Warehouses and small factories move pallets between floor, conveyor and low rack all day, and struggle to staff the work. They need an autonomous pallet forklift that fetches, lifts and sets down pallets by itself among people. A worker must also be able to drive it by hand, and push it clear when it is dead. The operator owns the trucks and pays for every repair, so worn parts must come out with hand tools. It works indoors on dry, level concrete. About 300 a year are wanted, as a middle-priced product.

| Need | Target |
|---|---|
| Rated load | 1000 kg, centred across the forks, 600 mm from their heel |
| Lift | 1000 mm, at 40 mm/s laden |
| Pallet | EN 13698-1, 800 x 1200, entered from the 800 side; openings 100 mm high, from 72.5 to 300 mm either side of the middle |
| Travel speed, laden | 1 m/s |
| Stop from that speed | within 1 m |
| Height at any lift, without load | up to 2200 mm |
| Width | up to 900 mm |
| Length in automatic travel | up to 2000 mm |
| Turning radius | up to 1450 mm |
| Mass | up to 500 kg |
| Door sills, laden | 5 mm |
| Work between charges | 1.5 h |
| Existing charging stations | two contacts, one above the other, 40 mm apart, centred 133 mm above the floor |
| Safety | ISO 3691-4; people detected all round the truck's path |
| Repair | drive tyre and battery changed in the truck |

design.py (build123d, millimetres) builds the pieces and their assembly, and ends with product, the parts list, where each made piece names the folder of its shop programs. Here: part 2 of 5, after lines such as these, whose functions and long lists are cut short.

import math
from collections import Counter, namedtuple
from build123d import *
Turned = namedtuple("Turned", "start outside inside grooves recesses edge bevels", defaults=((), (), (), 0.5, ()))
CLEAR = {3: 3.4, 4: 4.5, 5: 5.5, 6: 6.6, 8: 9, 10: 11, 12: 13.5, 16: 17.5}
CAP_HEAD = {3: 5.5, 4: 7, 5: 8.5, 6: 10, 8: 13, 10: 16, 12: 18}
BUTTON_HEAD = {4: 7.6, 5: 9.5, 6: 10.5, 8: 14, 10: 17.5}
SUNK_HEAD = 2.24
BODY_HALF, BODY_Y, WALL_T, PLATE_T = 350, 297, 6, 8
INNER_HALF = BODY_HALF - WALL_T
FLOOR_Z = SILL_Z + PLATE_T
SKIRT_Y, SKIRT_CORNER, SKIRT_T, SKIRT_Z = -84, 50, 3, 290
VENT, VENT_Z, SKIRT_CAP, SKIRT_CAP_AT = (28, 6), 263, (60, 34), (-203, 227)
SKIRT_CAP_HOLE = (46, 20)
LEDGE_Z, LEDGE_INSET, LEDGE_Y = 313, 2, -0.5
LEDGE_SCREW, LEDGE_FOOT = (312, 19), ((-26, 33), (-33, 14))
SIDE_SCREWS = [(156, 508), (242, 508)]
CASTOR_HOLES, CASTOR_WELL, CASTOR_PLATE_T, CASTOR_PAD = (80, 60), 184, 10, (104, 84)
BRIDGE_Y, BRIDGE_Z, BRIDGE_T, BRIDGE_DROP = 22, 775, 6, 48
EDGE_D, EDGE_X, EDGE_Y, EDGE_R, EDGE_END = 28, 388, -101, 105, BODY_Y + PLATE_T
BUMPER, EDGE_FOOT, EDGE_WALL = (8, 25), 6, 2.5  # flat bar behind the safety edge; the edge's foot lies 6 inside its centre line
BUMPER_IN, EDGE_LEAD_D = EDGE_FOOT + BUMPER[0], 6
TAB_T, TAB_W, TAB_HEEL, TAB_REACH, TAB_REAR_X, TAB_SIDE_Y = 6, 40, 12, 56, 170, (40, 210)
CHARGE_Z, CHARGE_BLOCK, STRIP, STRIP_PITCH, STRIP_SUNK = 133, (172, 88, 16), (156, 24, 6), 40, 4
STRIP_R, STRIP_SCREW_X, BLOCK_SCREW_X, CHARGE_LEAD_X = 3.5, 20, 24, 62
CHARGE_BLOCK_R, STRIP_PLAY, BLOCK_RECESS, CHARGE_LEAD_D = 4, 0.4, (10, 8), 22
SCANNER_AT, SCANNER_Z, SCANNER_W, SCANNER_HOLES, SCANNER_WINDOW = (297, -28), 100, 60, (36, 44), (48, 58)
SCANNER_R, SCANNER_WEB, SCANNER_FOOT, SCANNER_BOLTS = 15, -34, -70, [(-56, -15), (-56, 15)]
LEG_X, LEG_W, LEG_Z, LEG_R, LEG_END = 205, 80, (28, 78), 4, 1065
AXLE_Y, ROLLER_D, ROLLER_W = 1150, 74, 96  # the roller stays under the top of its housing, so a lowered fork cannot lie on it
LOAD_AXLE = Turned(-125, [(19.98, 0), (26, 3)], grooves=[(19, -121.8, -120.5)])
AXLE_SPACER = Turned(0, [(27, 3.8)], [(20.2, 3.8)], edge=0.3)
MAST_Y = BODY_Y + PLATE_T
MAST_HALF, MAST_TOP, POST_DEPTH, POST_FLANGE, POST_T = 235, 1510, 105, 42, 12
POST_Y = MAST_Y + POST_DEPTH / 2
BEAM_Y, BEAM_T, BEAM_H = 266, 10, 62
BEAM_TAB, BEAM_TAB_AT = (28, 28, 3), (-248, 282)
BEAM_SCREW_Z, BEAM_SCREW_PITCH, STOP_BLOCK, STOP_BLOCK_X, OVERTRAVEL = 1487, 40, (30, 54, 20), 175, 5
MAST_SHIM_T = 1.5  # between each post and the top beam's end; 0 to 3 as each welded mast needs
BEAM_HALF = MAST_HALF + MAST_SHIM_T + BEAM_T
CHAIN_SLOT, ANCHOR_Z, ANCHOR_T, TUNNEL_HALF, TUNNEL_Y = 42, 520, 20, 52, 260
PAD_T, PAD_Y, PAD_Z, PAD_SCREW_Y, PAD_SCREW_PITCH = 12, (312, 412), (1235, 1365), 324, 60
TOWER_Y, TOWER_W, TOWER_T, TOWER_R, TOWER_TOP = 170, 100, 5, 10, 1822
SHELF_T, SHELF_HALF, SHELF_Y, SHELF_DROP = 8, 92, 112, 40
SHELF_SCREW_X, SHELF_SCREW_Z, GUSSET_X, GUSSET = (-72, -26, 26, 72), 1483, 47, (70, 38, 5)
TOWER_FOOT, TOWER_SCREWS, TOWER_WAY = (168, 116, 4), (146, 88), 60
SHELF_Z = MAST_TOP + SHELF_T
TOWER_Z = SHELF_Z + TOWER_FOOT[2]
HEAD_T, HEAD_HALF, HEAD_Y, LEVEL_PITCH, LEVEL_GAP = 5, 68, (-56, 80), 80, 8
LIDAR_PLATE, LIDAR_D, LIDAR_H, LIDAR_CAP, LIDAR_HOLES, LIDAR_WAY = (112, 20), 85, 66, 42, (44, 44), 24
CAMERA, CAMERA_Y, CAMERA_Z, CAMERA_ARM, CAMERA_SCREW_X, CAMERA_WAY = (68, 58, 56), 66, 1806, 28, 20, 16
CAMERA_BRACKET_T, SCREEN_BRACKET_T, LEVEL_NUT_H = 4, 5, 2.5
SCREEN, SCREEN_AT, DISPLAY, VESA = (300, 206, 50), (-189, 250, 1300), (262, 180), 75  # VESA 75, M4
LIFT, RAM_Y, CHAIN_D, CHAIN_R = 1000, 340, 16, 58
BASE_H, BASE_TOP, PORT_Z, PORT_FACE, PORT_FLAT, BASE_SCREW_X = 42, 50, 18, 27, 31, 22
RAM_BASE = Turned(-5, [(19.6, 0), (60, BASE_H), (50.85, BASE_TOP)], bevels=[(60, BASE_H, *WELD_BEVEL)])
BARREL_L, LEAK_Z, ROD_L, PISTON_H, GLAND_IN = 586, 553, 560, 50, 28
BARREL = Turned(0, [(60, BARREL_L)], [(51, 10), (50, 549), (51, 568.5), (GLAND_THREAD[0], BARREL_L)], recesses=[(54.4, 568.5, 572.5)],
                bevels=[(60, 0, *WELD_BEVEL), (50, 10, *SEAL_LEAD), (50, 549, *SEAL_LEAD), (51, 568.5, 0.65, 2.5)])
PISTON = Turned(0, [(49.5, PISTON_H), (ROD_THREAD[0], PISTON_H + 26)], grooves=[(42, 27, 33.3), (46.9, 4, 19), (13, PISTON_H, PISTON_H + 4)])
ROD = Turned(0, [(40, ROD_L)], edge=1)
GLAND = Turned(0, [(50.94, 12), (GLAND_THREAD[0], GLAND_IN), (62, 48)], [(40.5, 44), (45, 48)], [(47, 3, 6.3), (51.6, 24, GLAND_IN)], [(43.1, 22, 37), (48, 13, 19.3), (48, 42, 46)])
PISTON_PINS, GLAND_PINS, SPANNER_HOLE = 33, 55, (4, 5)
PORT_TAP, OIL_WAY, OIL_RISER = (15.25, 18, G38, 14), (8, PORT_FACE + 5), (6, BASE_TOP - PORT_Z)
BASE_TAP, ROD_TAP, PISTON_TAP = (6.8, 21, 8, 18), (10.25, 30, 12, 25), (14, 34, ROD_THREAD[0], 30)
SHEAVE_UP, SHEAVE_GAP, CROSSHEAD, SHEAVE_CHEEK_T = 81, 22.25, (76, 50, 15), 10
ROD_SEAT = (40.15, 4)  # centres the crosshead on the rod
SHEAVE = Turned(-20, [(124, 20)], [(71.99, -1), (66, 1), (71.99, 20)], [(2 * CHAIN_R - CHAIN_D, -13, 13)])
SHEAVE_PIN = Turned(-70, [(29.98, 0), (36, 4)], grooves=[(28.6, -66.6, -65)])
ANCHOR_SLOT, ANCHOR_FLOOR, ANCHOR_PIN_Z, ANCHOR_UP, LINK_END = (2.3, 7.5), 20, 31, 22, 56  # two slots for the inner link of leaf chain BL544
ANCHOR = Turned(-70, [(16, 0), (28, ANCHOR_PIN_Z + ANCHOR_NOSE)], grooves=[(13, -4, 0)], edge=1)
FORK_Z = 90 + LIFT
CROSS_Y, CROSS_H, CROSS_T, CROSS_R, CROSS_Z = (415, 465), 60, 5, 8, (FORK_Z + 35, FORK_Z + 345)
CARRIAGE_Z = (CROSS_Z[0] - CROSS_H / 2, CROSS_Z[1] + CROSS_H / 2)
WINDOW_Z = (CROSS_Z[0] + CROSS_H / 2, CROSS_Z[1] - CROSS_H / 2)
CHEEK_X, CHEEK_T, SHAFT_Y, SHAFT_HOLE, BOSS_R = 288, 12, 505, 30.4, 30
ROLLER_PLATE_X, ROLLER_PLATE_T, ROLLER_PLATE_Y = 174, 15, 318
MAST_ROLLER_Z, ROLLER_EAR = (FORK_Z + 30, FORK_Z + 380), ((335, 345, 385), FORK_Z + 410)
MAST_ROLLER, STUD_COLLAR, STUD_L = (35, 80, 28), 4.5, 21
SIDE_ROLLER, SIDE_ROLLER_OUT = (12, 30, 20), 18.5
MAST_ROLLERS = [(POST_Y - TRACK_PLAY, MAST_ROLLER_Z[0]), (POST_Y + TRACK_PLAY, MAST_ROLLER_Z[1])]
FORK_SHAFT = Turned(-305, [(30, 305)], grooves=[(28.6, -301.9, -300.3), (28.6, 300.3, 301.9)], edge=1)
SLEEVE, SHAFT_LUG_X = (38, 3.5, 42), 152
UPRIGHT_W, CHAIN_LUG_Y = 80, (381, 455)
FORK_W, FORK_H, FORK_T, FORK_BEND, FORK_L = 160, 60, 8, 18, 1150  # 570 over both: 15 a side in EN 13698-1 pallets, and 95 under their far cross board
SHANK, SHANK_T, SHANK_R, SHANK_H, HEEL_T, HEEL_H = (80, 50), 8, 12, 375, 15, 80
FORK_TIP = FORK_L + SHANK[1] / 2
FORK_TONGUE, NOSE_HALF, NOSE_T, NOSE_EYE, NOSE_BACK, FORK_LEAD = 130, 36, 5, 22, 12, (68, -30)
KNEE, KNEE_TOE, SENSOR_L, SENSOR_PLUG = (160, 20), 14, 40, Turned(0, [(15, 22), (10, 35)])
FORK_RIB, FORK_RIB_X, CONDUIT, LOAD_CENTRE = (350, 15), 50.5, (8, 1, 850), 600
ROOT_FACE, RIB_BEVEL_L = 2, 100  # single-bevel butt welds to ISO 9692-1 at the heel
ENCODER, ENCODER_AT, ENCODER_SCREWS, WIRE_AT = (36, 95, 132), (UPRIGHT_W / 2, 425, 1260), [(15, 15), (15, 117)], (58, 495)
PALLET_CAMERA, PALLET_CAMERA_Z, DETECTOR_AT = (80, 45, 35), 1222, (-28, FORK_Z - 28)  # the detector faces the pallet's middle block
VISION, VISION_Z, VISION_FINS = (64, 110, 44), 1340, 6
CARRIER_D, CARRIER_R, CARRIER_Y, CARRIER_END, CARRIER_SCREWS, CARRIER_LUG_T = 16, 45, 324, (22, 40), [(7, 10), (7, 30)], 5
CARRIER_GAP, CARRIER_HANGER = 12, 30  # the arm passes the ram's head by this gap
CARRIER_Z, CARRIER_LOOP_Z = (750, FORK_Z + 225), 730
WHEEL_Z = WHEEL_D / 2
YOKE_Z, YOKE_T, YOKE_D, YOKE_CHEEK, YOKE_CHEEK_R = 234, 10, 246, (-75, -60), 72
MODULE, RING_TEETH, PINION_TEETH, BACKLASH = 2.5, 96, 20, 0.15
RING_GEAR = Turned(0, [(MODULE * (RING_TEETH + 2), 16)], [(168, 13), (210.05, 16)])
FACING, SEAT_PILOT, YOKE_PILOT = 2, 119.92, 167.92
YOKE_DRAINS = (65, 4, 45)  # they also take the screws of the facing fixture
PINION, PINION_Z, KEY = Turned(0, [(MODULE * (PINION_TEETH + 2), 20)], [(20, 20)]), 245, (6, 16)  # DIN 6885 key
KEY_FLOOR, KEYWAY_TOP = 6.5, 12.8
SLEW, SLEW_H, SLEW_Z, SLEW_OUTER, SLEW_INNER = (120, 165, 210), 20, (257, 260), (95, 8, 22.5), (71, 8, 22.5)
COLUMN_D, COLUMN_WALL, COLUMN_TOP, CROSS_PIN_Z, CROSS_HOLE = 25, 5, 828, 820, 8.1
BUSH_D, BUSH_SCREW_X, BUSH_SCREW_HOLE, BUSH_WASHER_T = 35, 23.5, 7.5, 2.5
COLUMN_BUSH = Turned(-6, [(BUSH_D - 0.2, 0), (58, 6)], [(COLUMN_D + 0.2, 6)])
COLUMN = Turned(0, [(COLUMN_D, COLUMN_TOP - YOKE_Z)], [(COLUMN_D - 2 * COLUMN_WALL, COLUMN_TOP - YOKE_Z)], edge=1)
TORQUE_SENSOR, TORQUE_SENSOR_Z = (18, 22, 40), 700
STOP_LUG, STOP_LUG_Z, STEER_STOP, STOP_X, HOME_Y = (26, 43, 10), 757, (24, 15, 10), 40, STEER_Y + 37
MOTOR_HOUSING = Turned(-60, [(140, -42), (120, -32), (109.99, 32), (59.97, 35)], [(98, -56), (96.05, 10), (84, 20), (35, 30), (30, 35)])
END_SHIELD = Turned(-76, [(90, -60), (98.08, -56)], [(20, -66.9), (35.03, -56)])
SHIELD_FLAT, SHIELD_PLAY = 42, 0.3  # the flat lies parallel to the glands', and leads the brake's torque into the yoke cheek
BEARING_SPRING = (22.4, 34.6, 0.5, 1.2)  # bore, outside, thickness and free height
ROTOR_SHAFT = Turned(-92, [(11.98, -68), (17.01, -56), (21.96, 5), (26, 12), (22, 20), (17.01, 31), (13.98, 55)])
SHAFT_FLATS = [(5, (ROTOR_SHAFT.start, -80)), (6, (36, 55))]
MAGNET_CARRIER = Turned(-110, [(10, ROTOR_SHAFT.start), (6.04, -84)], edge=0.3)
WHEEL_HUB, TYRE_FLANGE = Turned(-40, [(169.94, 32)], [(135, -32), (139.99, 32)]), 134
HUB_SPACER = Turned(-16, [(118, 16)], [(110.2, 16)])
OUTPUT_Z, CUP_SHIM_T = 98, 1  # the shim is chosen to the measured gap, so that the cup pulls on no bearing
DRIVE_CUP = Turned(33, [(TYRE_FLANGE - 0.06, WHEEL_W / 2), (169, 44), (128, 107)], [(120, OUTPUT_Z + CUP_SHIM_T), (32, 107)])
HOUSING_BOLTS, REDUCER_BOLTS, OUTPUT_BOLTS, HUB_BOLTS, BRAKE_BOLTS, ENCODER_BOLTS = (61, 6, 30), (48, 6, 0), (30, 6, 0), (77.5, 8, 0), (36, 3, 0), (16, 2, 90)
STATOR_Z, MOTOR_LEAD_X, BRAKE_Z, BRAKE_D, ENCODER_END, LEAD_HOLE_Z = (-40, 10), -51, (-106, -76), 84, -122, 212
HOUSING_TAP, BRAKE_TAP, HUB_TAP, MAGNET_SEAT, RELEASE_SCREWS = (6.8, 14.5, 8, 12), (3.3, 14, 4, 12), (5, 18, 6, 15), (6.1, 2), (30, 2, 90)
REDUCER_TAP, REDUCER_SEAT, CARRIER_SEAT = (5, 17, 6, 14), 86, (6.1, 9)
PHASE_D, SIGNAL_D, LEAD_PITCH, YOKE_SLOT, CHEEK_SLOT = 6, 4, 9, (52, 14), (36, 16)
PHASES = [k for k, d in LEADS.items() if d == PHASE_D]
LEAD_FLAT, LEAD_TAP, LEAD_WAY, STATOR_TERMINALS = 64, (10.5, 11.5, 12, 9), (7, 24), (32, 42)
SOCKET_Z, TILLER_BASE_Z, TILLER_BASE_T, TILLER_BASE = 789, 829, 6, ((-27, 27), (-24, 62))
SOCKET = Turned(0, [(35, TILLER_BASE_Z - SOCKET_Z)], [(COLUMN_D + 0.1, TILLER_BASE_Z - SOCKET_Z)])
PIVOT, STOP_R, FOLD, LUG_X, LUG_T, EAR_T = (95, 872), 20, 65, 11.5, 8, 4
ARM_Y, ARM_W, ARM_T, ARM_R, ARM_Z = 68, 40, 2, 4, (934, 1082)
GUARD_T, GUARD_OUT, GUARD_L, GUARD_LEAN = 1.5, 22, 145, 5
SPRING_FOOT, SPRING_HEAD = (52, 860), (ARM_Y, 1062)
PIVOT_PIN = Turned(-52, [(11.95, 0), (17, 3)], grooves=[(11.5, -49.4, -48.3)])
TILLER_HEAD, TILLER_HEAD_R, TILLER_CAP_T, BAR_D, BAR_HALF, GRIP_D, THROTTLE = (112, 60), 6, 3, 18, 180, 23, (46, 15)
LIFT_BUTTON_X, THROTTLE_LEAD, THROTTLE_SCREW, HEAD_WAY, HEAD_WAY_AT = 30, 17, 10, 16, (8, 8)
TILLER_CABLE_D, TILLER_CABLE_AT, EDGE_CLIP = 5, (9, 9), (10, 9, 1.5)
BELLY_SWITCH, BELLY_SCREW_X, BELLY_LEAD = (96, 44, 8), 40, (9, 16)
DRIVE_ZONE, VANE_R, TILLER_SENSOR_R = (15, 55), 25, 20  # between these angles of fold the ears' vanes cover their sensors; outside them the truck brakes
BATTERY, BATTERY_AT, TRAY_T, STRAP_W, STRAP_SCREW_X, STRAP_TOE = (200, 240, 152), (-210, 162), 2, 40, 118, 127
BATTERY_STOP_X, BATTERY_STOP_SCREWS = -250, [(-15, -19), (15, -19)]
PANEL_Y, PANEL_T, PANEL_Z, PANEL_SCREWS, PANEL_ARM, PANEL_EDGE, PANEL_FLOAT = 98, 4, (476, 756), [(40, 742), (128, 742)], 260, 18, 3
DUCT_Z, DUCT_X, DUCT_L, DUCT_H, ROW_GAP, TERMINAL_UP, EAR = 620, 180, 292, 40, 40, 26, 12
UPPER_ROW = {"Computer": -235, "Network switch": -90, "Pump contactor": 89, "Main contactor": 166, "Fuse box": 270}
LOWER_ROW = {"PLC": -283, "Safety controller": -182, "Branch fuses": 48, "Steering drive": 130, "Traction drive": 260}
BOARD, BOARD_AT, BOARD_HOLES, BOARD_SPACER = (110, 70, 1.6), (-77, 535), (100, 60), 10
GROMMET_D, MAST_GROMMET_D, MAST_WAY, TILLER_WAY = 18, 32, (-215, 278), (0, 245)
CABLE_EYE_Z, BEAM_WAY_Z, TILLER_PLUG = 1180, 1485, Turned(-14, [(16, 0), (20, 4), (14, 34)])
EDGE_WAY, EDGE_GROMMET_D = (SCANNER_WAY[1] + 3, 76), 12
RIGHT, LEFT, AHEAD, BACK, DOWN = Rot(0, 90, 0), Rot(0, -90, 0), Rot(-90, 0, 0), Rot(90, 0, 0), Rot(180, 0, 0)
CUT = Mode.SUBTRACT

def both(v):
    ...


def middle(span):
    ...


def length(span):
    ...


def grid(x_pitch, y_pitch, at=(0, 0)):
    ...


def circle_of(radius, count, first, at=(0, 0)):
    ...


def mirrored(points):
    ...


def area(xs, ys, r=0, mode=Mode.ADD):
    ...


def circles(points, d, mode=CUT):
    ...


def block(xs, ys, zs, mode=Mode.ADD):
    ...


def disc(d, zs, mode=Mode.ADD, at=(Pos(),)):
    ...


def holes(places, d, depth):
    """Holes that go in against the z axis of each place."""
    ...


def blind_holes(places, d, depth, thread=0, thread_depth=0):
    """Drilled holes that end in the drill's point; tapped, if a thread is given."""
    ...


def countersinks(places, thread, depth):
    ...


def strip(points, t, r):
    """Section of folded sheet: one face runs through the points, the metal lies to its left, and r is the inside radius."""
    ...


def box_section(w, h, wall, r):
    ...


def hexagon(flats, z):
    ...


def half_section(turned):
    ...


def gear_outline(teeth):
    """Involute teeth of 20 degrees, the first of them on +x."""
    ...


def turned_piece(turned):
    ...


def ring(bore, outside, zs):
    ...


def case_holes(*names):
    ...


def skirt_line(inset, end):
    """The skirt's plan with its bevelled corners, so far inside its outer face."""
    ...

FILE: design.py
def make_ledge_rim():
    with BuildPart() as p:
        extrude(strip(skirt_line(LEDGE_INSET, LEDGE_Y), SKIRT_T, SKIRT_T), LEDGE_Z - SKIRT_T - SKIRT_Z)
    return p.part


def make_ledge_top():
    with BuildPart() as p:
        with BuildSketch() as s:
            Polygon(*skirt_line(LEDGE_INSET, LEDGE_Y), align=None)
            fillet(s.vertices().sort_by(Axis.Y)[:4], 2 * SKIRT_T)
        extrude(amount=-SKIRT_T)
    return p.part


def make_ledge_foot():
    with BuildPart() as p:
        with BuildSketch():
            area(*LEDGE_FOOT)
            area((INNER_HALF - PLATE_T - LEDGE_SCREW[0], LEDGE_FOOT[0][1]), (LEDGE_Y - LEDGE_SCREW[1], LEDGE_FOOT[1][1]), mode=CUT)
            Circle(CLEAR[6] / 2, mode=CUT)
        extrude(amount=SKIRT_T / 2, both=True)
    return p.part


def make_bumper():
    half, rear = EDGE_X - EDGE_FOOT, EDGE_Y + EDGE_FOOT
    with BuildPart() as p:
        extrude(strip(mirrored([(-half, EDGE_END), (-half, rear)]), BUMPER[0], EDGE_R - BUMPER_IN), BUMPER[1] / 2, both=True)
        holes([Pos(-half, EDGE_WAY[0]) * LEFT], EDGE_LEAD_D, BUMPER[0])
    return p.part


def make_bumper_tab():
    with BuildPart() as p:
        with BuildSketch():
            area((-TAB_HEEL, TAB_REACH - BUMPER_IN), both(TAB_W / 2), 3)
        extrude(amount=-TAB_T)
        holes([(0, 0)], CLEAR[6], TAB_T)
    return p.part


def make_charging_block():
    width, height, depth = CHARGE_BLOCK
    with BuildPart() as p:
        with BuildSketch():
            RectangleRounded(width, height, CHARGE_BLOCK_R)
        extrude(amount=depth)
        with BuildSketch(Plane.XY.offset(depth)):
            with GridLocations(0, STRIP_PITCH, 1, 2):
                RectangleRounded(STRIP[0] + STRIP_PLAY, STRIP[1] + STRIP_PLAY, STRIP_R)
        extrude(amount=-STRIP_SUNK, mode=CUT)
        holes([(*at, depth) for at in grid(2 * STRIP_SCREW_X, STRIP_PITCH)], 5, depth)
        holes([(CHARGE_LEAD_X, y, depth) for y in both(STRIP_PITCH / 2)], CHARGE_LEAD_D, depth)
        screws = [(x, 0, depth) for x in both(BLOCK_SCREW_X)]
        holes(screws, CLEAR[5], depth)
        holes(screws, *BLOCK_RECESS)
    return p.part


def make_charging_strip():
    with BuildPart() as p:
        with BuildSketch():
            RectangleRounded(*STRIP[:2], STRIP_R)
        extrude(amount=-STRIP[2])
        countersinks([Pos(x, 0) for x in both(STRIP_SCREW_X)], 5, STRIP[2])
    return p.part


def make_scanner_bracket():
    height = SCANNER_Z - FLOOR_Z
    with BuildPart() as p:
        path = [(SCANNER_FOOT, 0), (SCANNER_WEB, 0), (SCANNER_WEB, height - SKIRT_T), (SCANNER_W / 2, height - SKIRT_T)]
        extrude(Plane.XZ * strip(path, SKIRT_T, SKIRT_T), SCANNER_W / 2, both=True)
        fillet(p.edges().filter_by(Axis.Z).group_by(Axis.X)[-1], SCANNER_R)
        holes([(*at, SKIRT_T) for at in SCANNER_BOLTS], CLEAR[6], SKIRT_T)
        holes([(*at, height) for at in grid(*SCANNER_HOLES)], CLEAR[4], SKIRT_T)
    return p.part


# Top beam, tower and screen

def make_top_beam():
    half, rear = BEAM_HALF, BEAM_Y - POST_Y
    with BuildPart() as p:
        extrude(strip([(-half, POST_DEPTH / 2), (-half, rear), (half, rear), (half, POST_DEPTH / 2)], BEAM_T, 12), -BEAM_H)
        countersinks([Pos(s * half, y, BEAM_SCREW_Z - MAST_TOP) * Rot(0, s * 90, 0) for s in both(1) for y in both(BEAM_SCREW_PITCH / 2)], 10, BEAM_T)
        holes([Pos(x, rear, SHELF_SCREW_Z - MAST_TOP) * BACK for x in SHELF_SCREW_X], CLEAR[8], BEAM_T)
        holes([Pos(0, rear, BEAM_WAY_Z - MAST_TOP) * BACK], GROMMET_D, BEAM_T)
    return p.part


def make_beam_shim():
    with BuildPart() as p:
        with BuildSketch(Plane.YZ):
            area(both(POST_DEPTH / 2 - 2), (MAST_TOP - BEAM_H - BEAM_SCREW_Z, MAST_TOP - BEAM_SCREW_Z), 3)
            circles([(y, 0) for y in both(BEAM_SCREW_PITCH / 2)], CLEAR[10])
        extrude(amount=MAST_SHIM_T)
    return p.part


def make_stop_block():
    """Overhangs the roller plate's shoulder, so that the carriage cannot leave the mast while the top beam is on."""
    with BuildPart() as p:
        Box(*STOP_BLOCK, align=(Align.CENTER, Align.MIN, Align.MAX))
    return p.part


def make_beam_tab():
    """Takes a further antenna, where the site needs one."""
    with BuildPart() as p:
        with BuildSketch():
            RectangleRounded(*BEAM_TAB[:2], 3)
            circles([(-BEAM_TAB[0] / 4, 0)], CLEAR[6])
        extrude(amount=-BEAM_TAB[2])
    return p.part


def make_tower_shelf():
    front = BEAM_Y - TOWER_Y
    with BuildPart() as p:
        extrude(Plane.YZ * strip([(front, -SHELF_T - SHELF_DROP), (front, 0), (SHELF_Y - TOWER_Y, 0)], SHELF_T, 12), SHELF_HALF, both=True)
        fillet(p.edges().filter_by(Axis.Z).group_by(Axis.Y)[0], 8)
        holes([(0, 0)], TOWER_WAY, SHELF_T)
        holes(grid(*TOWER_SCREWS), 6, SHELF_T)
        holes([Pos(x, front, SHELF_SCREW_Z - SHELF_Z) * AHEAD for x in SHELF_SCREW_X], 8, SHELF_T)
        holes([Pos(0, front, BEAM_WAY_Z - SHELF_Z) * AHEAD], GROMMET_D + 4, SHELF_T)
    return p.part


def make_gusset():
    reach, drop, t = GUSSET
    with BuildPart() as p:
        with BuildSketch(Plane.YZ):
            Polygon((-reach, 0), (-reach, -4), (-4, -drop), (0, -drop), (0, -9), (-9, 0), align=None)
        extrude(amount=t / 2, both=True)
    return p.part


def make_tower_foot():
    with BuildPart() as p:
        with BuildSketch():
            RectangleRounded(*TOWER_FOOT[:2], 6)
            circles([(0, 0)], TOWER_WAY)
            circles(grid(*TOWER_SCREWS), CLEAR[6])
        extrude(amount=TOWER_FOOT[2])
    return p.part


def make_tower():
    with BuildPart() as p:
        extrude(box_section(TOWER_W, TOWER_W, TOWER_T, TOWER_R), TOWER_TOP - TOWER_Z)
        face = Pos(0, -TOWER_W / 2, CAMERA_Z - TOWER_Z) * BACK
        holes([face * Pos(x, 0) for x in both(CAMERA_SCREW_X)], 5, TOWER_T)
        holes([face], CAMERA_WAY, TOWER_T)
    return p.part


def make_head_plate():
    with BuildPart() as p:
        with BuildSketch() as s:
            area(both(HEAD_HALF), HEAD_Y)
            fillet(s.vertices().group_by(Axis.Y)[0], 25)
            fillet(s.vertices().group_by(Axis.Y)[-1], 3)
            circles(grid(LEVEL_PITCH, LEVEL_PITCH), 5)
            circles([(0, 0)], LIDAR_WAY)
        extrude(amount=HEAD_T)
    return p.part


def make_lidar_plate():
    width, t = LIDAR_PLATE
    with BuildPart() as p:
        with BuildSketch():
            RectangleRounded(width, width, 8)
            circles(grid(LEVEL_PITCH, LEVEL_PITCH), CLEAR[5])
            circles(grid(*LIDAR_HOLES), CLEAR[4])
            circles([(0, 0)], LIDAR_WAY)
        extrude(amount=-t)
    return p.part


def make_camera_bracket():
    half, web = CAMERA[0] / 2 + CAMERA_BRACKET_T, TOWER_Y - TOWER_W / 2 - CAMERA_Y
    with BuildPart() as p:
        extrude(strip([(half, -12), (half, web), (-half, web), (-half, -12)], CAMERA_BRACKET_T, CAMERA_BRACKET_T), CAMERA_ARM / 2, both=True)
        fillet(p.edges().filter_by(Axis.X).group_by(Axis.Y)[0], 8)
        holes([Pos(X=half) * RIGHT], CLEAR[5], 2 * half)
        holes([Pos(x, web) * AHEAD for x in both(CAMERA_SCREW_X)], CLEAR[5], CAMERA_BRACKET_T)
        holes([Pos(0, web) * AHEAD], CAMERA_WAY + 4, CAMERA_BRACKET_T)
    return p.part


def make_screen_bracket():
    side, height = -MAST_HALF - PAD_T - SCREEN_BRACKET_T - SCREEN_AT[0], VESA + 25
    with BuildPart() as p:
        extrude(strip([(side, PAD_SCREW_Y + 12 - SCREEN_AT[1]), (side, 0), (height / 2, 0)], SCREEN_BRACKET_T, 8), height / 2, both=True)
        holes([BACK * Pos(*at) for at in grid(VESA, VESA)], CLEAR[4], SCREEN_BRACKET_T)
        holes([Pos(side, PAD_SCREW_Y - SCREEN_AT[1], z) * LEFT for z in both(PAD_SCREW_PITCH / 2)], CLEAR[6], SCREEN_BRACKET_T)
    return p.part


# Ram and chain

def make_ram_base():
    with BuildPart() as p:
        revolve(half_section(RAM_BASE), Axis.Z)
        port = Pos(0, -PORT_FACE, PORT_Z) * BACK
        block(both(PORT_FACE), (-2 * PORT_FACE, -PORT_FACE), (0, PORT_FLAT), CUT)
        blind_holes([port], *PORT_TAP)
        blind_holes([port], *OIL_WAY)
        blind_holes([Pos(Z=BASE_TOP)], *OIL_RISER)
        blind_holes([Pos(x, 0) * DOWN for x in both(BASE_SCREW_X)], *BASE_TAP)
    return p.part


def make_barrel():
    with BuildPart() as p:
        revolve(half_section(BARREL), Axis.Z)
        holes([Pos(BARREL.outside[0][0] / 2, 0, LEAK_Z) * RIGHT], 5, 10)
    return p.part


def make_piston():
    with BuildPart() as p:
        revolve(half_section(PISTON), Axis.Z)
        blind_holes([Pos(x, 0) * DOWN for x in both(PISTON_PINS / 2)], *SPANNER_HOLE)
    return p.part


def make_rod():
    with BuildPart() as p:
        revolve(half_section(ROD), Axis.Z)
        blind_holes([Pos(Z=ROD_L)], *ROD_TAP)
        blind_holes([DOWN], *PISTON_TAP)
    return p.part


def make_gland():
    with BuildPart() as p:
        revolve(half_section(GLAND), Axis.Z)
        blind_holes([Pos(x, 0, GLAND.outside[-1][1]) for x in both(GLAND_PINS / 2)], *SPANNER_HOLE)
    return p.part


def make_crosshead():
    with BuildPart() as p:
        with BuildSketch():
            RectangleRounded(*CROSSHEAD[:2], 3)
            Circle(CLEAR[12] / 2, mode=CUT)
        extrude(amount=CROSSHEAD[2])
        holes([DOWN], *ROD_SEAT)
    return p.part


def make_sheave_cheek():
    with BuildPart() as p:
        with BuildSketch(Plane.YZ):
            Circle(CROSSHEAD[1] / 2)
            area(both(CROSSHEAD[1] / 2), (CROSSHEAD[2] - SHEAVE_UP, 0))
            Circle(30.25 / 2, mode=CUT)
        extrude(amount=SHEAVE_CHEEK_T)
    return p.part


def make_sheave():
    return turned_piece(SHEAVE)


def make_sheave_pin():
    return turned_piece(SHEAVE_PIN)


def make_chain_anchor():
    head, top = ANCHOR.outside[-1]
    with BuildPart() as p:
        revolve(half_section(ANCHOR), Axis.Z)
        for side in both(1):
            block([side * x for x in ANCHOR_SLOT], both(head), (ANCHOR_FLOOR, top), CUT)
        holes([Pos(head / 2, 0, ANCHOR_PIN_Z) * RIGHT], 6, head)
    return p.part


# Carriage and forks

def cross_tube():
    return Plane.YZ * box_section(length(CROSS_Y), CROSS_H, CROSS_T, CROSS_R)


def make_lower_cross_tube():
    with BuildPart() as p:
        extrude(cross_tube(), CHEEK_X, both=True)
    return p.part


def make_upper_cross_tube():
    with BuildPart() as p:
        extrude(cross_tube(), CHEEK_X, both=True)
        holes([Pos(0, -middle(CROSS_Y), -CROSS_Z[1]) * at for at in case_holes("Junction box")], 4, CROSS_T)
    return p.part


def make_carriage_cheek():
    rear, front, bottom = CROSS_Y[0] - SHAFT_Y, CROSS_Y[1] + 6 - SHAFT_Y, CARRIAGE_Z[0] - CROSS_Z[1]
    with BuildPart() as p:
        with BuildSketch(Plane.YZ) as s:
            with BuildLine():
                boss = CenterArc((0, 0), BOSS_R, -25, 115)
                waist = PolarLine(boss @ 0, ((boss @ 0).X - front) / math.sin(math.radians(25)), -115)
                Polyline(boss @ 1, (rear, BOSS_R), (rear, bottom), (front, bottom), waist @ 1)
            make_face()
            fillet(s.vertices().sort_by_distance(waist @ 1)[0], 150)
            Circle(SHAFT_HOLE / 2, mode=CUT)
        extrude(amount=CHEEK_T / 2, both=True)
    return p.part


def make_shaft_lug():
    with BuildPart() as p:
        with BuildSketch(Plane.YZ):
            Circle(BOSS_R - 2)
            area((CROSS_Y[1] - SHAFT_Y, 0), both(BOSS_R - 2))
            Circle(SHAFT_HOLE / 2, mode=CUT)
        extrude(amount=CHEEK_T / 2, both=True)
    return p.part


def make_roller_plate():
    ((foot, rear, front), top), shoulder = ROLLER_EAR, MAST_TOP - STOP_BLOCK[2] - OVERTRAVEL
    with BuildPart() as p:
        with BuildSketch(Plane.YZ):
            # Its foot lands on the leg when the forks are down, and its ear carries the upper roller.
            area((ROLLER_PLATE_Y, CROSS_Y[0]), (LEG_Z[1] + LIFT, CARRIAGE_Z[1]))
            area((ROLLER_PLATE_Y, CROSS_Y[0] + 18), WINDOW_Z)
            Polygon((ROLLER_PLATE_Y, CARRIAGE_Z[1]), (CROSS_Y[0], CARRIAGE_Z[1]), (front, top), (rear, top), (foot, shoulder), (ROLLER_PLATE_Y, shoulder), align=None)
            circles(MAST_ROLLERS, MAST_ROLLER[0])
        extrude(amount=ROLLER_PLATE_T / 2, both=True)
    return p.part


def carrier_lug(ys, hanger=0):
    """Holds one end of the energy chain."""
    with BuildPart() as p:
        with BuildSketch(Plane.YZ):
            area([y - CARRIER_Y for y in ys], (0, CARRIER_END[1]))
            if hanger:
                area((ys[1] - hanger - CARRIER_Y, ys[1] - CARRIER_Y), (0, WINDOW_Z[1] - CARRIER_Z[1]))
            circles(CARRIER_SCREWS, 4)
        extrude(amount=CARRIER_LUG_T)
    return p.part


def make_carrier_lug():
    return carrier_lug((MAST_Y, CARRIER_Y + 15))


def make_carrier_arm():
    """Hangs from the upper cross tube."""
    return carrier_lug((CARRIER_Y - CARRIER_END[0] / 2, middle(CROSS_Y) + CARRIER_HANGER / 2), CARRIER_HANGER)


def make_upright():
    """A channel, standing on the middle of its back, which faces the load."""
    with BuildPart() as p:
        with BuildSketch():
            area(both(UPRIGHT_W / 2), (0, length(CROSS_Y)))
            area(both(UPRIGHT_W / 2 - CROSS_T), (CROSS_T, length(CROSS_Y)), mode=CUT)
        extrude(amount=length(WINDOW_Z))
        holes([Pos(x, 0, z - WINDOW_Z[0]) * BACK for x in both(CAMERA_SCREW_X) for z in (PALLET_CAMERA_Z, VISION_Z)], CLEAR[4], CROSS_T)
        holes([Pos(-UPRIGHT_W / 2, CROSS_Y[1] - ENCODER_AT[1] - y, ENCODER_AT[2] + z - WINDOW_Z[0]) * LEFT for y, z in ENCODER_SCREWS], 4, CROSS_T)
    return p.part


def make_chain_lug():
    with BuildPart() as p:
        with BuildSketch():
            area(both(UPRIGHT_W / 2), [y - RAM_Y - CHAIN_R for y in CHAIN_LUG_Y], 10)
            Circle(CLEAR[16] / 2, mode=CUT)
        extrude(amount=-ANCHOR_T)
    return p.part


def make_detector_plate():
    with BuildPart() as p:
        with BuildSketch(Plane.XZ):
            area(both(20), (-20, 65), 5)
            Circle(18 / 2, mode=CUT)
        extrude(amount=-NOSE_T)
    return p.part

def make_fork_blade():
    """A channel that covers the leg when it is down; the origin lies on its top, under the fork shaft."""
    half, heel, neck = FORK_W / 2, -SHANK[1] / 2, FORK_TIP - FORK_TONGUE
    flat, wing = half - FORK_BEND - FORK_T - 4, 16
    taper = (half - NOSE_HALF) / (FORK_TONGUE - NOSE_BACK)
    with BuildPart() as p:
        extrude(Plane.XZ.offset(-heel) * strip([(half, -FORK_H), (half, 0), (-half, 0), (-half, -FORK_H)], FORK_T, FORK_BEND), heel - neck)
        with BuildSketch() as s:
            # Beyond a relief at each bend, the top tapers to the tip, flush with the nose.
            Polygon(*mirrored([(flat, neck), (flat, neck + FORK_T), (half - taper * wing, neck + wing), (half - taper * FORK_TONGUE, FORK_TIP)]), align=None)
            fillet(s.vertices().group_by(Axis.Y)[-1], 15)
        extrude(amount=-FORK_T)
    return p.part


def make_fork_rib():
    """Leads the blade's moment into the knee above it, right of the leg. Under the knee it is bevelled on the leg's side, where the torch has room."""
    (reach, t), depth = FORK_RIB, FORK_H - FORK_T
    in_bend = FORK_RIB_X + t / 2 - (FORK_W / 2 - FORK_T - FORK_BEND)
    top = math.sqrt(FORK_BEND ** 2 - in_bend ** 2) - FORK_BEND
    with BuildPart() as p:
        with BuildSketch(Plane.YZ):
            Polygon((0, top), (0, -depth), (reach / 2, -depth), (reach, -15), (reach, top), align=None)
        extrude(amount=t / 2, both=True)
        with BuildSketch(Plane.XZ):
            Polygon((-t / 2, top), (-t / 2, top - t + ROOT_FACE), (t / 2 - ROOT_FACE, top), align=None)
        extrude(amount=-RIB_BEVEL_L, mode=CUT)
    return p.part


def make_left_fork_rib():
    right = make_fork_rib()
    with BuildPart() as p:
        mirror(right, Plane.YZ)
    return p.part


def make_fork_knee():
    """Stands over a rib, on the shank's right side. Its foot is bevelled on the open side, to be welded through to the blade."""
    (height, t), half = KNEE, SHANK[1] / 2
    with BuildPart() as p:
        with BuildSketch(Plane.YZ) as s:
            Polygon((-half, 0), (half + KNEE_TOE, 0), (half + KNEE_TOE, 2), (half, KNEE_TOE), (half, HEEL_H), (half - SHANK_R, height), (SHANK_R - half, height), (-half, HEEL_H), align=None)
            fillet(s.vertices().sort_by_distance((half, KNEE_TOE))[0], 20)
        extrude(amount=t / 2, both=True)
        with BuildSketch(Plane.XZ):
            Polygon((ROOT_FACE - t / 2, 0), (t / 2, 0), (t / 2, t - ROOT_FACE), align=None)
        extrude(amount=half + KNEE_TOE, both=True, mode=CUT)
    return p.part


def make_left_fork_knee():
    right = make_fork_knee()
    with BuildPart() as p:
        mirror(right, Plane.YZ)
    return p.part


def make_fork_conduit():
    return ring(CONDUIT[0] - 2 * CONDUIT[1], CONDUIT[0], (0, CONDUIT[2]))


def make_fork_nose():
    """Carries both flanges of the blade on to the tip, so that the fork leads into the pallet and its tongue is stiff."""
    run = FORK_TONGUE - NOSE_BACK
    lean = math.atan2(FORK_W / 2 - NOSE_HALF, run)
    # Its square-cut ends touch the flanges with their inner edges, which leaves a vee for the weld.
    short = NOSE_T * math.sin(lean)
    end = (FORK_W / 2 - short * math.tan(lean), short - run)
    with BuildPart() as p:
        extrude(strip(mirrored([end, (NOSE_HALF, 0)]), NOSE_T, NOSE_T), FORK_T - FORK_H)
        with Locations(*[Pos(side * end[0], end[1]) * Rot(0, 0, side * math.degrees(lean)) * Rot(45, 0, 0) for side in both(1)]):
            Box(3 * NOSE_T, FORK_BEND, FORK_BEND, mode=CUT)
        holes([Pos(Z=-NOSE_EYE) * AHEAD], 18, NOSE_T)
    return p.part


def make_fork_heel():
    with BuildPart() as p:
        with BuildSketch(Plane.XZ):
            Polygon(*mirrored([(FORK_W / 2, -FORK_H), (FORK_W / 2, 0), (FORK_W / 2 - 10, 3), (SHANK[0] / 2 + 10, HEEL_H)]), align=None)
            area(both(LEG_W / 2 + 4), (-2 * FORK_H, -FORK_T), 8, CUT)
            circles(mirrored([FORK_LEAD]), 6)
        extrude(amount=HEEL_T)
    return p.part


def make_fork_shank():
    with BuildPart() as p:
        extrude(box_section(*SHANK, SHANK_T, SHANK_R), SHANK_H)
        holes([Pos(SHANK[0] / 2, 0, CROSS_Z[1] - FORK_Z) * RIGHT], SHAFT_HOLE, SHANK[0])
    return p.part


def make_fork_shaft():
    return turned_piece(FORK_SHAFT)


def make_fork_sleeve():
    return ring(SLEEVE[0] - 2 * SLEEVE[1], SLEEVE[0], (0, SLEEVE[2]))


def make_load_axle():
    return turned_piece(LOAD_AXLE)


def make_axle_spacer():
    return turned_piece(AXLE_SPACER)


# Steered hub drive

def make_yoke_plate():
    with BuildPart() as p:
        disc(YOKE_D, (0, YOKE_T))
        disc(YOKE_PILOT, (0, YOKE_T + FACING))
        with BuildSketch():
            Circle((COLUMN_D + 0.2) / 2)
            circles(circle_of(*SLEW_OUTER), CLEAR[8], Mode.ADD)
            circles(circle_of(*YOKE_DRAINS), CLEAR[6], Mode.ADD)
            with Locations((MOTOR_LEAD_X, 0)):
                SlotOverall(*YOKE_SLOT, rotation=90)
        extrude(amount=YOKE_T + FACING, mode=CUT)
    return p.part


def make_yoke_cheek():
    with BuildPart() as p:
        with BuildSketch():
            Circle(YOKE_CHEEK_R)
            area((WHEEL_Z - YOKE_Z, 0), both(YOKE_CHEEK_R))
            circles([(0, 0)], END_SHIELD.outside[0][0] + SHIELD_PLAY)
            area((WHEEL_Z - YOKE_Z, -SHIELD_FLAT - SHIELD_PLAY), both(YOKE_CHEEK_R))
            circles(circle_of(*HOUSING_BOLTS), CLEAR[8])
            with Locations((WHEEL_Z - LEAD_HOLE_Z, 0)):
                SlotOverall(*CHEEK_SLOT, rotation=90, mode=CUT)
        extrude(amount=length(YOKE_CHEEK))
    return p.part


def make_column():
    with BuildPart() as p:
        revolve(half_section(COLUMN), Axis.Z)
        holes([Pos(COLUMN_D / 2, 0, CROSS_PIN_Z - YOKE_Z) * RIGHT], 8, COLUMN_D)
    return p.part


def make_stop_lug():
    width, reach, t = STOP_LUG
    with BuildPart() as p:
        with BuildSketch():
            Circle(COLUMN_D / 2 + t)
            area(both(width / 2), (0, reach), 2)
            circles([(0, 0)], COLUMN_D + 0.2)
        extrude(amount=t)
    return p.part


def make_column_bush():
    with BuildPart() as p:
        revolve(half_section(COLUMN_BUSH), Axis.Z)
        with Locations(*mirrored([(BUSH_SCREW_X, 0)])):
            Hole(BUSH_SCREW_HOLE / 2)
    return p.part


def make_ring_gear():
    with BuildPart() as p:
        extrude(gear_outline(RING_TEETH), RING_GEAR.outside[0][1])
        revolve(half_section(RING_GEAR), Axis.Z, mode=Mode.INTERSECT)
        with Locations(*circle_of(*SLEW_OUTER)):
            Hole(CLEAR[8] / 2)
    return p.part


def make_pinion():
    width = PINION.outside[0][1]
    with BuildPart() as p:
        extrude(gear_outline(PINION_TEETH), width)
        revolve(half_section(PINION), Axis.Z, mode=Mode.INTERSECT)
        block((0, KEYWAY_TOP), both(KEY[0] / 2), (0, width), CUT)
    return p.part


def lead_entries():
    return [Pos(-LEAD_FLAT, k * LEAD_PITCH, MOTOR_LEAD_X) * LEFT for k in PHASES]


def make_motor_housing():
    with BuildPart() as p:
        revolve(half_section(MOTOR_HOUSING), Axis.Z)
        blind_holes([Pos(*at, MOTOR_HOUSING.start) * DOWN for at in circle_of(*HOUSING_BOLTS)], *HOUSING_TAP)
        blind_holes([Pos(*at, MOTOR_HOUSING.outside[2][1]) for at in circle_of(*REDUCER_BOLTS)], *REDUCER_TAP)
        block((-2 * LEAD_FLAT, -LEAD_FLAT), both(LEAD_FLAT), (MOTOR_HOUSING.start, MOTOR_HOUSING.outside[0][1]), CUT)
        blind_holes(lead_entries(), *LEAD_TAP)
        holes(lead_entries(), *LEAD_WAY)
    return p.part


def make_end_shield():
    with BuildPart() as p:
        revolve(half_section(END_SHIELD), Axis.Z)
        block((-2 * SHIELD_FLAT, -SHIELD_FLAT), both(SHIELD_FLAT), (END_SHIELD.start, END_SHIELD.outside[0][1]), CUT)
        blind_holes([Pos(*at, END_SHIELD.start) * DOWN for at in circle_of(*BRAKE_BOLTS)], *BRAKE_TAP)
    return p.part


def make_rotor_shaft():
    with BuildPart() as p:
        revolve(half_section(ROTOR_SHAFT), Axis.Z)
        for flat, zs in SHAFT_FLATS:
            block((flat, 2 * flat), both(flat), zs, CUT)
        blind_holes([Pos(Z=ROTOR_SHAFT.start) * DOWN], *CARRIER_SEAT)
    return p.part


def make_magnet_carrier():
    """Brass: it holds the encoder's magnet away from the steel shaft and outside the brake."""
    with BuildPart() as p:
        revolve(half_section(MAGNET_CARRIER), Axis.Z)
        blind_holes([Pos(Z=MAGNET_CARRIER.start) * DOWN], *MAGNET_SEAT)
    return p.part


def make_wheel_hub():
    """The tyre's steel centre slides on, and its flange is screwed between hub and drive cup."""
    with BuildPart() as p:
        revolve(half_section(WHEEL_HUB), Axis.Z)
        blind_holes([Pos(*at, WHEEL_HUB.outside[-1][1]) for at in circle_of(*HUB_BOLTS)], *HUB_TAP)
    return p.part


def make_hub_spacer():
    return turned_piece(HUB_SPACER)


def make_cup_shim():
    with BuildPart() as p:
        with BuildSketch():
            Circle(80 / 2)
            circles([(0, 0)], DRIVE_CUP.inside[-1][0] + 0.5)
            circles(circle_of(*OUTPUT_BOLTS), CLEAR[8])
        extrude(amount=CUP_SHIM_T)
    return p.part


def make_drive_cup():
    with BuildPart() as p:
        revolve(half_section(DRIVE_CUP), Axis.Z)
        with Locations(*circle_of(*HUB_BOLTS)):
            Hole(CLEAR[6] / 2)
        with Locations(*circle_of(*OUTPUT_BOLTS)):
            Hole(CLEAR[8] / 2)
    return p.part


# Tiller

def make_tiller_socket():
    d = SOCKET.outside[0][0]
    with BuildPart() as p:
        revolve(half_section(SOCKET), Axis.Z)
        holes([Pos(d / 2, 0, CROSS_PIN_Z - SOCKET_Z) * RIGHT], CROSS_HOLE, d)
    return p.part


def make_tiller_base():
    with BuildPart() as p:
        with BuildSketch():
            area(*TILLER_BASE, 10)
        extrude(amount=TILLER_BASE_T)
    return p.part


def make_tiller_lug():
    eye = (SPRING_FOOT[0] - PIVOT[0], SPRING_FOOT[1] - PIVOT[1])
    bottom = TILLER_BASE_Z + TILLER_BASE_T - PIVOT[1]
    with BuildPart() as p:
        with BuildSketch(Plane.YZ) as s:
            Polygon((eye[0] - 12, bottom), (14, bottom), (TILLER_SENSOR_R + 10, -12), (TILLER_SENSOR_R + 10, 14), (-STOP_R - 8, 14), (eye[0] - 12, eye[1] + 8), align=None)
            fillet(s.vertices().sort_by(Axis.Y)[2:], 11)
            circles([(0, 0)], 12.2)
            circles([(-STOP_R, 0), (TILLER_SENSOR_R, 0)], 8)
            circles([eye], 6)
        extrude(amount=LUG_T / 2, both=True)
    return p.part


def make_tiller_ear():
    rear, front = (ARM_Y + y - PIVOT[0] for y in both(ARM_W / 2 - 5))
    foot = ARM_Z[0] - PIVOT[1]
    with BuildPart() as p:
        with BuildSketch(Plane.YZ) as s:
            Polygon((-STOP_R - 11, -13), (13, -13), (13, 13), (front, foot), (front, foot + 35), (rear, foot + 35), (rear, foot), align=None)
            fillet(s.vertices().sort_by(Axis.Y)[:3], 10)
            with BuildLine():
                vane = CenterArc((0, 0), VANE_R, -DRIVE_ZONE[1], length(DRIVE_ZONE))
                Polyline(vane @ 1, (0, 0), vane @ 0)
            make_face()
            circles([(0, 0)], 12.2)
            with BuildLine(mode=Mode.PRIVATE) as track:
                CenterArc((0, 0), STOP_R, 180 - FOLD, FOLD)
            SlotArc(track.wire(), 8.3, mode=CUT)
        extrude(amount=EAR_T / 2, both=True)
    return p.part


def make_tiller_arm():
    with BuildPart() as p:
        extrude(box_section(ARM_W, ARM_W, ARM_T, ARM_R), length(ARM_Z))
        holes([Pos(ARM_W / 2, 0, SPRING_HEAD[1] - ARM_Z[0]) * RIGHT], 6, ARM_W)
    return p.part


def make_tiller_guard():
    """A tapered channel on the back of the arm, which overhangs the hinge."""
    half = ARM_W / 2 - ARM_R
    with BuildPart() as p:
        extrude(Pos(Y=-GUARD_OUT) * Rot(-GUARD_LEAN, 0, 0) * strip(mirrored([(-half, ARM_W), (-half, 0)]), GUARD_T, GUARD_T), GUARD_L)
        split(bisect_by=Plane.XZ)
    return p.part


def make_tiller_head():
    width, side = TILLER_HEAD
    with BuildPart() as p:
        extrude(Plane.YZ * box_section(side, side, ARM_T, TILLER_HEAD_R), width / 2, both=True)
        holes([Pos(*HEAD_WAY_AT, -side / 2) * DOWN], HEAD_WAY, ARM_T)
        holes([Pos(x, side / 2, THROTTLE_LEAD) * AHEAD for x in both(LIFT_BUTTON_X)], 12, ARM_T)
        holes([(x, 0, side / 2) for x in both(BELLY_SCREW_X)], 4, ARM_T)
        holes([(*BELLY_LEAD, side / 2)], 8, ARM_T)
    return p.part


def make_tiller_cap():
    with BuildPart() as p:
        with BuildSketch(Plane.YZ):
            RectangleRounded(TILLER_HEAD[1], TILLER_HEAD[1], TILLER_HEAD_R)
            circles([(0, 0)], BAR_D + 0.2)
            circles([(0, -THROTTLE_LEAD)], 7)
        extrude(amount=TILLER_CAP_T)
    return p.part


def make_tiller_bar():
    return ring(BAR_D - 2 * ARM_T, BAR_D, both(BAR_HALF))


def make_pivot_pin():
    return turned_piece(PIVOT_PIN)


# Carriers of the electrics

def panel(side):
    """Half of the electrics. It is screwed to its own wall and, through slots, to the bridge, and draws out past the column."""
    arm, top = PANEL_ARM - PANEL_Y, BRIDGE_Z - BRIDGE_DROP - 10
    units = [name for name, x in {**UPPER_ROW, **LOWER_ROW}.items() if x * side > 0]
    with BuildPart() as p:
        extrude(Pos(Z=PANEL_Z[0]) * strip([(side * PANEL_EDGE, 0), (side * INNER_HALF, 0), (side * INNER_HALF, arm)][::side], PANEL_T, PANEL_T), length(PANEL_Z))
        # The side arm ends under the bridge.
        with BuildSketch(Plane.YZ):
            Polygon((arm, SIDE_SCREWS[1][1] + 20), (arm, top), (20, top), align=None)
        extrude(amount=side * INNER_HALF, mode=CUT)
        block((side * INNER_HALF, side * (INNER_HALF - 4 * PANEL_T)), (0, arm), (top, PANEL_Z[1]), CUT)
        with BuildSketch(Plane.XZ):
            with Locations((side * DUCT_X, DUCT_Z)):
                RectangleRounded(DUCT_L, DUCT_H, 8)
            with Locations(*[(side * x, z) for x, z in PANEL_SCREWS]):
                SlotCenterToCenter(2 * PANEL_FLOAT, CLEAR[6])
            if BOARD_AT[0] * side > 0:
                circles(grid(*BOARD_HOLES, BOARD_AT), 3, Mode.ADD)
        extrude(amount=-PANEL_T, mode=CUT)
        holes([Pos(Y=-PANEL_Y) * at for at in case_holes(*units)], 4, PANEL_T)
        holes([Pos(side * INNER_HALF, y - PANEL_Y, z) * Rot(0, side * 90, 0) for y, z in SIDE_SCREWS], 4, PANEL_T)
    return p.part


def make_left_panel():
    return panel(-1)


def make_right_panel():
    return panel(1)


def make_battery_tray():
    half = BATTERY[1] / 2
    with BuildPart() as p:
        extrude(Plane.YZ * strip([(-half, 0), (half + TRAY_T, 0), (half + TRAY_T, 20)], TRAY_T, TRAY_T), BATTERY[0] / 2 - 20, both=True)
        block(both(STRAP_TOE), both(STRAP_W / 2), (0, TRAY_T))
        holes([(x, 0, TRAY_T) for x in both(STRAP_SCREW_X)], CLEAR[6], TRAY_T)
    return p.part


def make_battery_strap():
    """A hoop that stays in the truck; the battery slides through it."""
    side, top = BATTERY[0] / 2 + 0.6, BATTERY[2] + 0.6
    with BuildPart() as p:
        extrude(Plane.XZ * strip(mirrored([(-STRAP_TOE, 0), (-side, 0), (-side, top)]), TRAY_T, TRAY_T), STRAP_W / 2, both=True)
        holes([(x, 0, TRAY_T) for x in both(STRAP_SCREW_X)], CLEAR[6], TRAY_T)
    return p.part


def make_battery_stop():
    with BuildPart() as p:
        extrude(Plane.YZ * strip([(-28, 0), (0, 0), (0, 25)], SKIRT_T, SKIRT_T), 25, both=True)
        holes([(*at, SKIRT_T) for at in BATTERY_STOP_SCREWS], CLEAR[6], SKIRT_T)
    return p.part


def make_output_board():
    with BuildPart() as p:
        with BuildSketch():
            Rectangle(*BOARD[:2])
            circles(grid(*BOARD_HOLES), 3.2)
        extrude(amount=BOARD[2])
    return p.part



def cap_screw(d, reach):
    with BuildPart() as p:
        disc(CAP_HEAD[d], (0, d))
        disc(d, (-reach, 0))
        extrude(hexagon(0.8 * d, d), -0.55 * d, mode=CUT)
    return p.part


def button_screw(d, reach):
    r, h = BUTTON_HEAD[d] / 2, 0.55 * d
    with BuildPart() as p:
        with BuildSketch(Plane.XZ):
            with BuildLine():
                Polyline((0.4 * r, h), (0, h), (0, -reach), (d / 2, -reach), (d / 2, 0), (r, 0), (r, 0.15 * h))
                RadiusArc((r, 0.15 * h), (0.4 * r, h), -1.2 * r)
            make_face()
        revolve(axis=Axis.Z)
        extrude(hexagon(0.6 * d, h), -0.6 * h, mode=CUT)
    return p.part


def sunk_screw(d, reach):
    r = SUNK_HEAD * d / 2
    with BuildPart() as p:
        with BuildSketch(Plane.XZ):
            Polygon((0, -reach), (d / 2, -reach), (d / 2, d / 2 - r), (r, 0), (0, 0), align=None)
        revolve(axis=Axis.Z)
        extrude(hexagon(0.6 * d, 0), -0.4 * d, mode=CUT)
    return p.part


def nut(d, flats, height):
    with BuildPart() as p:
        extrude(hexagon(flats, 0), height)
        Hole(d / 2)
    return p.part


def split_ring(groove, outside, t):
    with BuildPart() as p:
        with BuildSketch():
            Circle(outside / 2)
            Circle(groove / 2, mode=CUT)
            area((0, outside), both(1.5), mode=CUT)
        extrude(amount=t)
    return p.part


def inner_ring(bore, outside, width):
    return ring(bore, bore + 0.32 * (outside - bore), (0, width))


def outer_ring(bore, outside, width):
    return ring(bore + 0.32 * (outside - bore) + 0.1, outside, (0, width))


def grommet(hole, t):
    with BuildPart() as p:
        disc(hole, (-t, 0))
        disc(hole + 3, (0, 1.5))
        disc(hole + 2, (-t - 1.5, -t))
        Hole(hole / 2 - 3.5)
    return p.part


def make_edge_trim():
    with BuildPart() as p:
        with BuildSketch(Plane.XY.offset(1.5)):
            RectangleRounded(DUCT_L + 2, DUCT_H + 2, 9)
            RectangleRounded(DUCT_L - 5, DUCT_H - 5, 5.5, mode=CUT)
        extrude(amount=-PANEL_T - 3)
        with BuildSketch():
            Rectangle(2 * DUCT_L, 2 * DUCT_H)
            RectangleRounded(DUCT_L, DUCT_H, 8, mode=CUT)
        extrude(amount=-PANEL_T, mode=CUT)
    return p.part


def make_safety_edge():
    """A hollow rubber profile on a self-adhesive foot, with closed ends. It switches at a touch and then gives 15."""
    with BuildPart() as p:
        for wall, end, mode in ((0, EDGE_END, Mode.ADD), (EDGE_WALL, EDGE_END - EDGE_D / 2, CUT)):
            with BuildLine() as path:
                FilletPolyline(*mirrored([(-EDGE_X, end), (-EDGE_X, EDGE_Y)]), radius=EDGE_R)
            with BuildSketch(Plane((-EDGE_X, end, 0), x_dir=(1, 0, 0), z_dir=(0, -1, 0))):
                Circle(EDGE_D / 2 - wall)
                area((EDGE_FOOT - wall, EDGE_D), both(EDGE_D), mode=CUT)
            sweep(path=path.line, mode=mode)
        fillet(p.edges().filter_by(GeomType.CIRCLE).group_by(Axis.Y)[-1], 7)
    return p.part


def lead_grommet(slot, t, bores):
    """Fills a slot, and holds each lead in a bore of its own."""
    with BuildPart() as p:
        for lip, z, height in ((0, 0, t), (3, -1.5, 1.5), (2, t, 1.5)):
            with BuildSketch(Plane.XY.offset(z)):
                SlotOverall(slot[0] + lip, slot[1] + lip, rotation=90)
                for y, d in bores:
                    circles([(0, y)], d)
            extrude(amount=height)
    return p.part


def make_skirt_cap():
    with BuildPart() as p:
        for size, z, height in ((SKIRT_CAP, 0, 2), (SKIRT_CAP_HOLE, -SKIRT_T, SKIRT_T), ([v + 2 for v in SKIRT_CAP_HOLE], -SKIRT_T - 1.5, 1.5)):
            with BuildSketch(Plane.XY.offset(z)):
                SlotOverall(*size)
            extrude(amount=height)
    return p.part


def make_cable_gland():
    with BuildPart() as p:
        revolve(half_section(Turned(-8, [(12, 5.5), (16.7, 22)], edge=0, bevels=[(16.7, 22, 2.35, 6)])), Axis.Z)
        extrude(hexagon(15, 0), 3.5)
        Hole(PHASE_D / 2)
    return p.part


def make_edge_clip():
    """Grips the tiller arm's front wall; its tie holds the cable, so that the loop doesn't pull on the splice."""
    (width, height, t), wall = EDGE_CLIP, [ARM_W / 2 - TILLER_CABLE_AT[1] - inset for inset in (ARM_T, 0)]
    with BuildPart() as p:
        with BuildSketch():
            Circle(TILLER_CABLE_D / 2 + t)
            area(both(t), (0, wall[0]))
            Circle(TILLER_CABLE_D / 2, mode=CUT)
        extrude(amount=height / 2)
        block(both(width / 2), (wall[0] - t, wall[1] + t), (-t, height))
        block(both(width / 2), wall, (0, height), CUT)
    return p.part


def make_roller_stud():
    (stud, outside, width), (pin, d, wide) = MAST_ROLLER, SIDE_ROLLER
    with BuildPart() as p:
        revolve(half_section(Turned(-STUD_L, [(stud - 0.03, 0), (stud + 0.32 * (outside - stud), STUD_COLLAR + width)])), Axis.Z)
        block(both(d / 2 + 0.5), both(wide / 2 + 0.1), (SIDE_ROLLER_OUT - d / 2 - 0.5, outside), CUT)
        disc(pin, both(wide / 2 + 1), at=[Pos(Z=SIDE_ROLLER_OUT) * AHEAD])
    return p.part


def make_carrier_end():
    with BuildPart() as p:
        block(both(CARRIER_D / 2), both(CARRIER_END[0] / 2), (0, CARRIER_END[1]))
        block(both(CARRIER_D / 2 - 2.5), (-8.5, 3.5), (0, CARRIER_END[1]), CUT)
        holes([Pos(CARRIER_D / 2, *at) * RIGHT for at in CARRIER_SCREWS], CLEAR[4], CARRIER_D)
    return p.part


def make_bearing_spring():
    bore, outside, t, height = BEARING_SPRING
    with BuildPart() as p:
        with BuildSketch(Plane.XZ):
            Polygon((bore / 2, 0), (outside / 2, height - t), (outside / 2, height), (bore / 2, t), align=None)
        revolve(axis=Axis.Z)
    return p.part


def make_torque_sensor():
    width, reach, height = TORQUE_SENSOR
    with BuildPart() as p:
        with BuildSketch():
            area(both(width / 2), (0, reach), 2)
            Circle(COLUMN_D / 2 + 0.03, mode=CUT)
        extrude(amount=height / 2, both=True)
    return p.part


def make_belly_switch():
    width, depth, height = BELLY_SWITCH
    with BuildPart() as p:
        with BuildSketch():
            RectangleRounded(width, depth, 6)
        extrude(amount=height)
        fillet(p.edges().group_by(Axis.Z)[-1], 3)
        with Locations(*[(x, 0, height) for x in both(BELLY_SCREW_X)]):
            CounterBoreHole(CLEAR[4] / 2, 4, height - 3)
    return p.part


def make_vision_unit():
    width, height, depth = VISION
    with BuildPart() as p:
        block(both(width / 2), both(height / 2), (0, depth))
        with Locations((0, 0, depth)), GridLocations(width / (VISION_FINS + 1), 0, VISION_FINS, 1):
            Box(5, height, 16, mode=CUT)
        holes([Pos(x, 0) * DOWN for x in both(CAMERA_SCREW_X)], 4, 8)
    return p.part


def make_load_roller():
    with BuildPart() as p:
        disc(ROLLER_D, both(ROLLER_W / 2))
        fillet(p.edges().filter_by(GeomType.CIRCLE), 3)
        Hole(41 / 2)
        holes([Pos(Z=ROLLER_W / 2), DOWN * Pos(Z=ROLLER_W / 2)], 46.99, 14)
    return p.part


def make_castor_top():
    with BuildPart() as p:
        with BuildSketch():
            RectangleRounded(*CASTOR_PAD, 8)
            circles(grid(*CASTOR_HOLES), CLEAR[8])
        extrude(amount=-5)
        disc(68, (-12, -5))
        disc(20, (-24, -12))
        disc(30, (-27, -24))
    return p.part
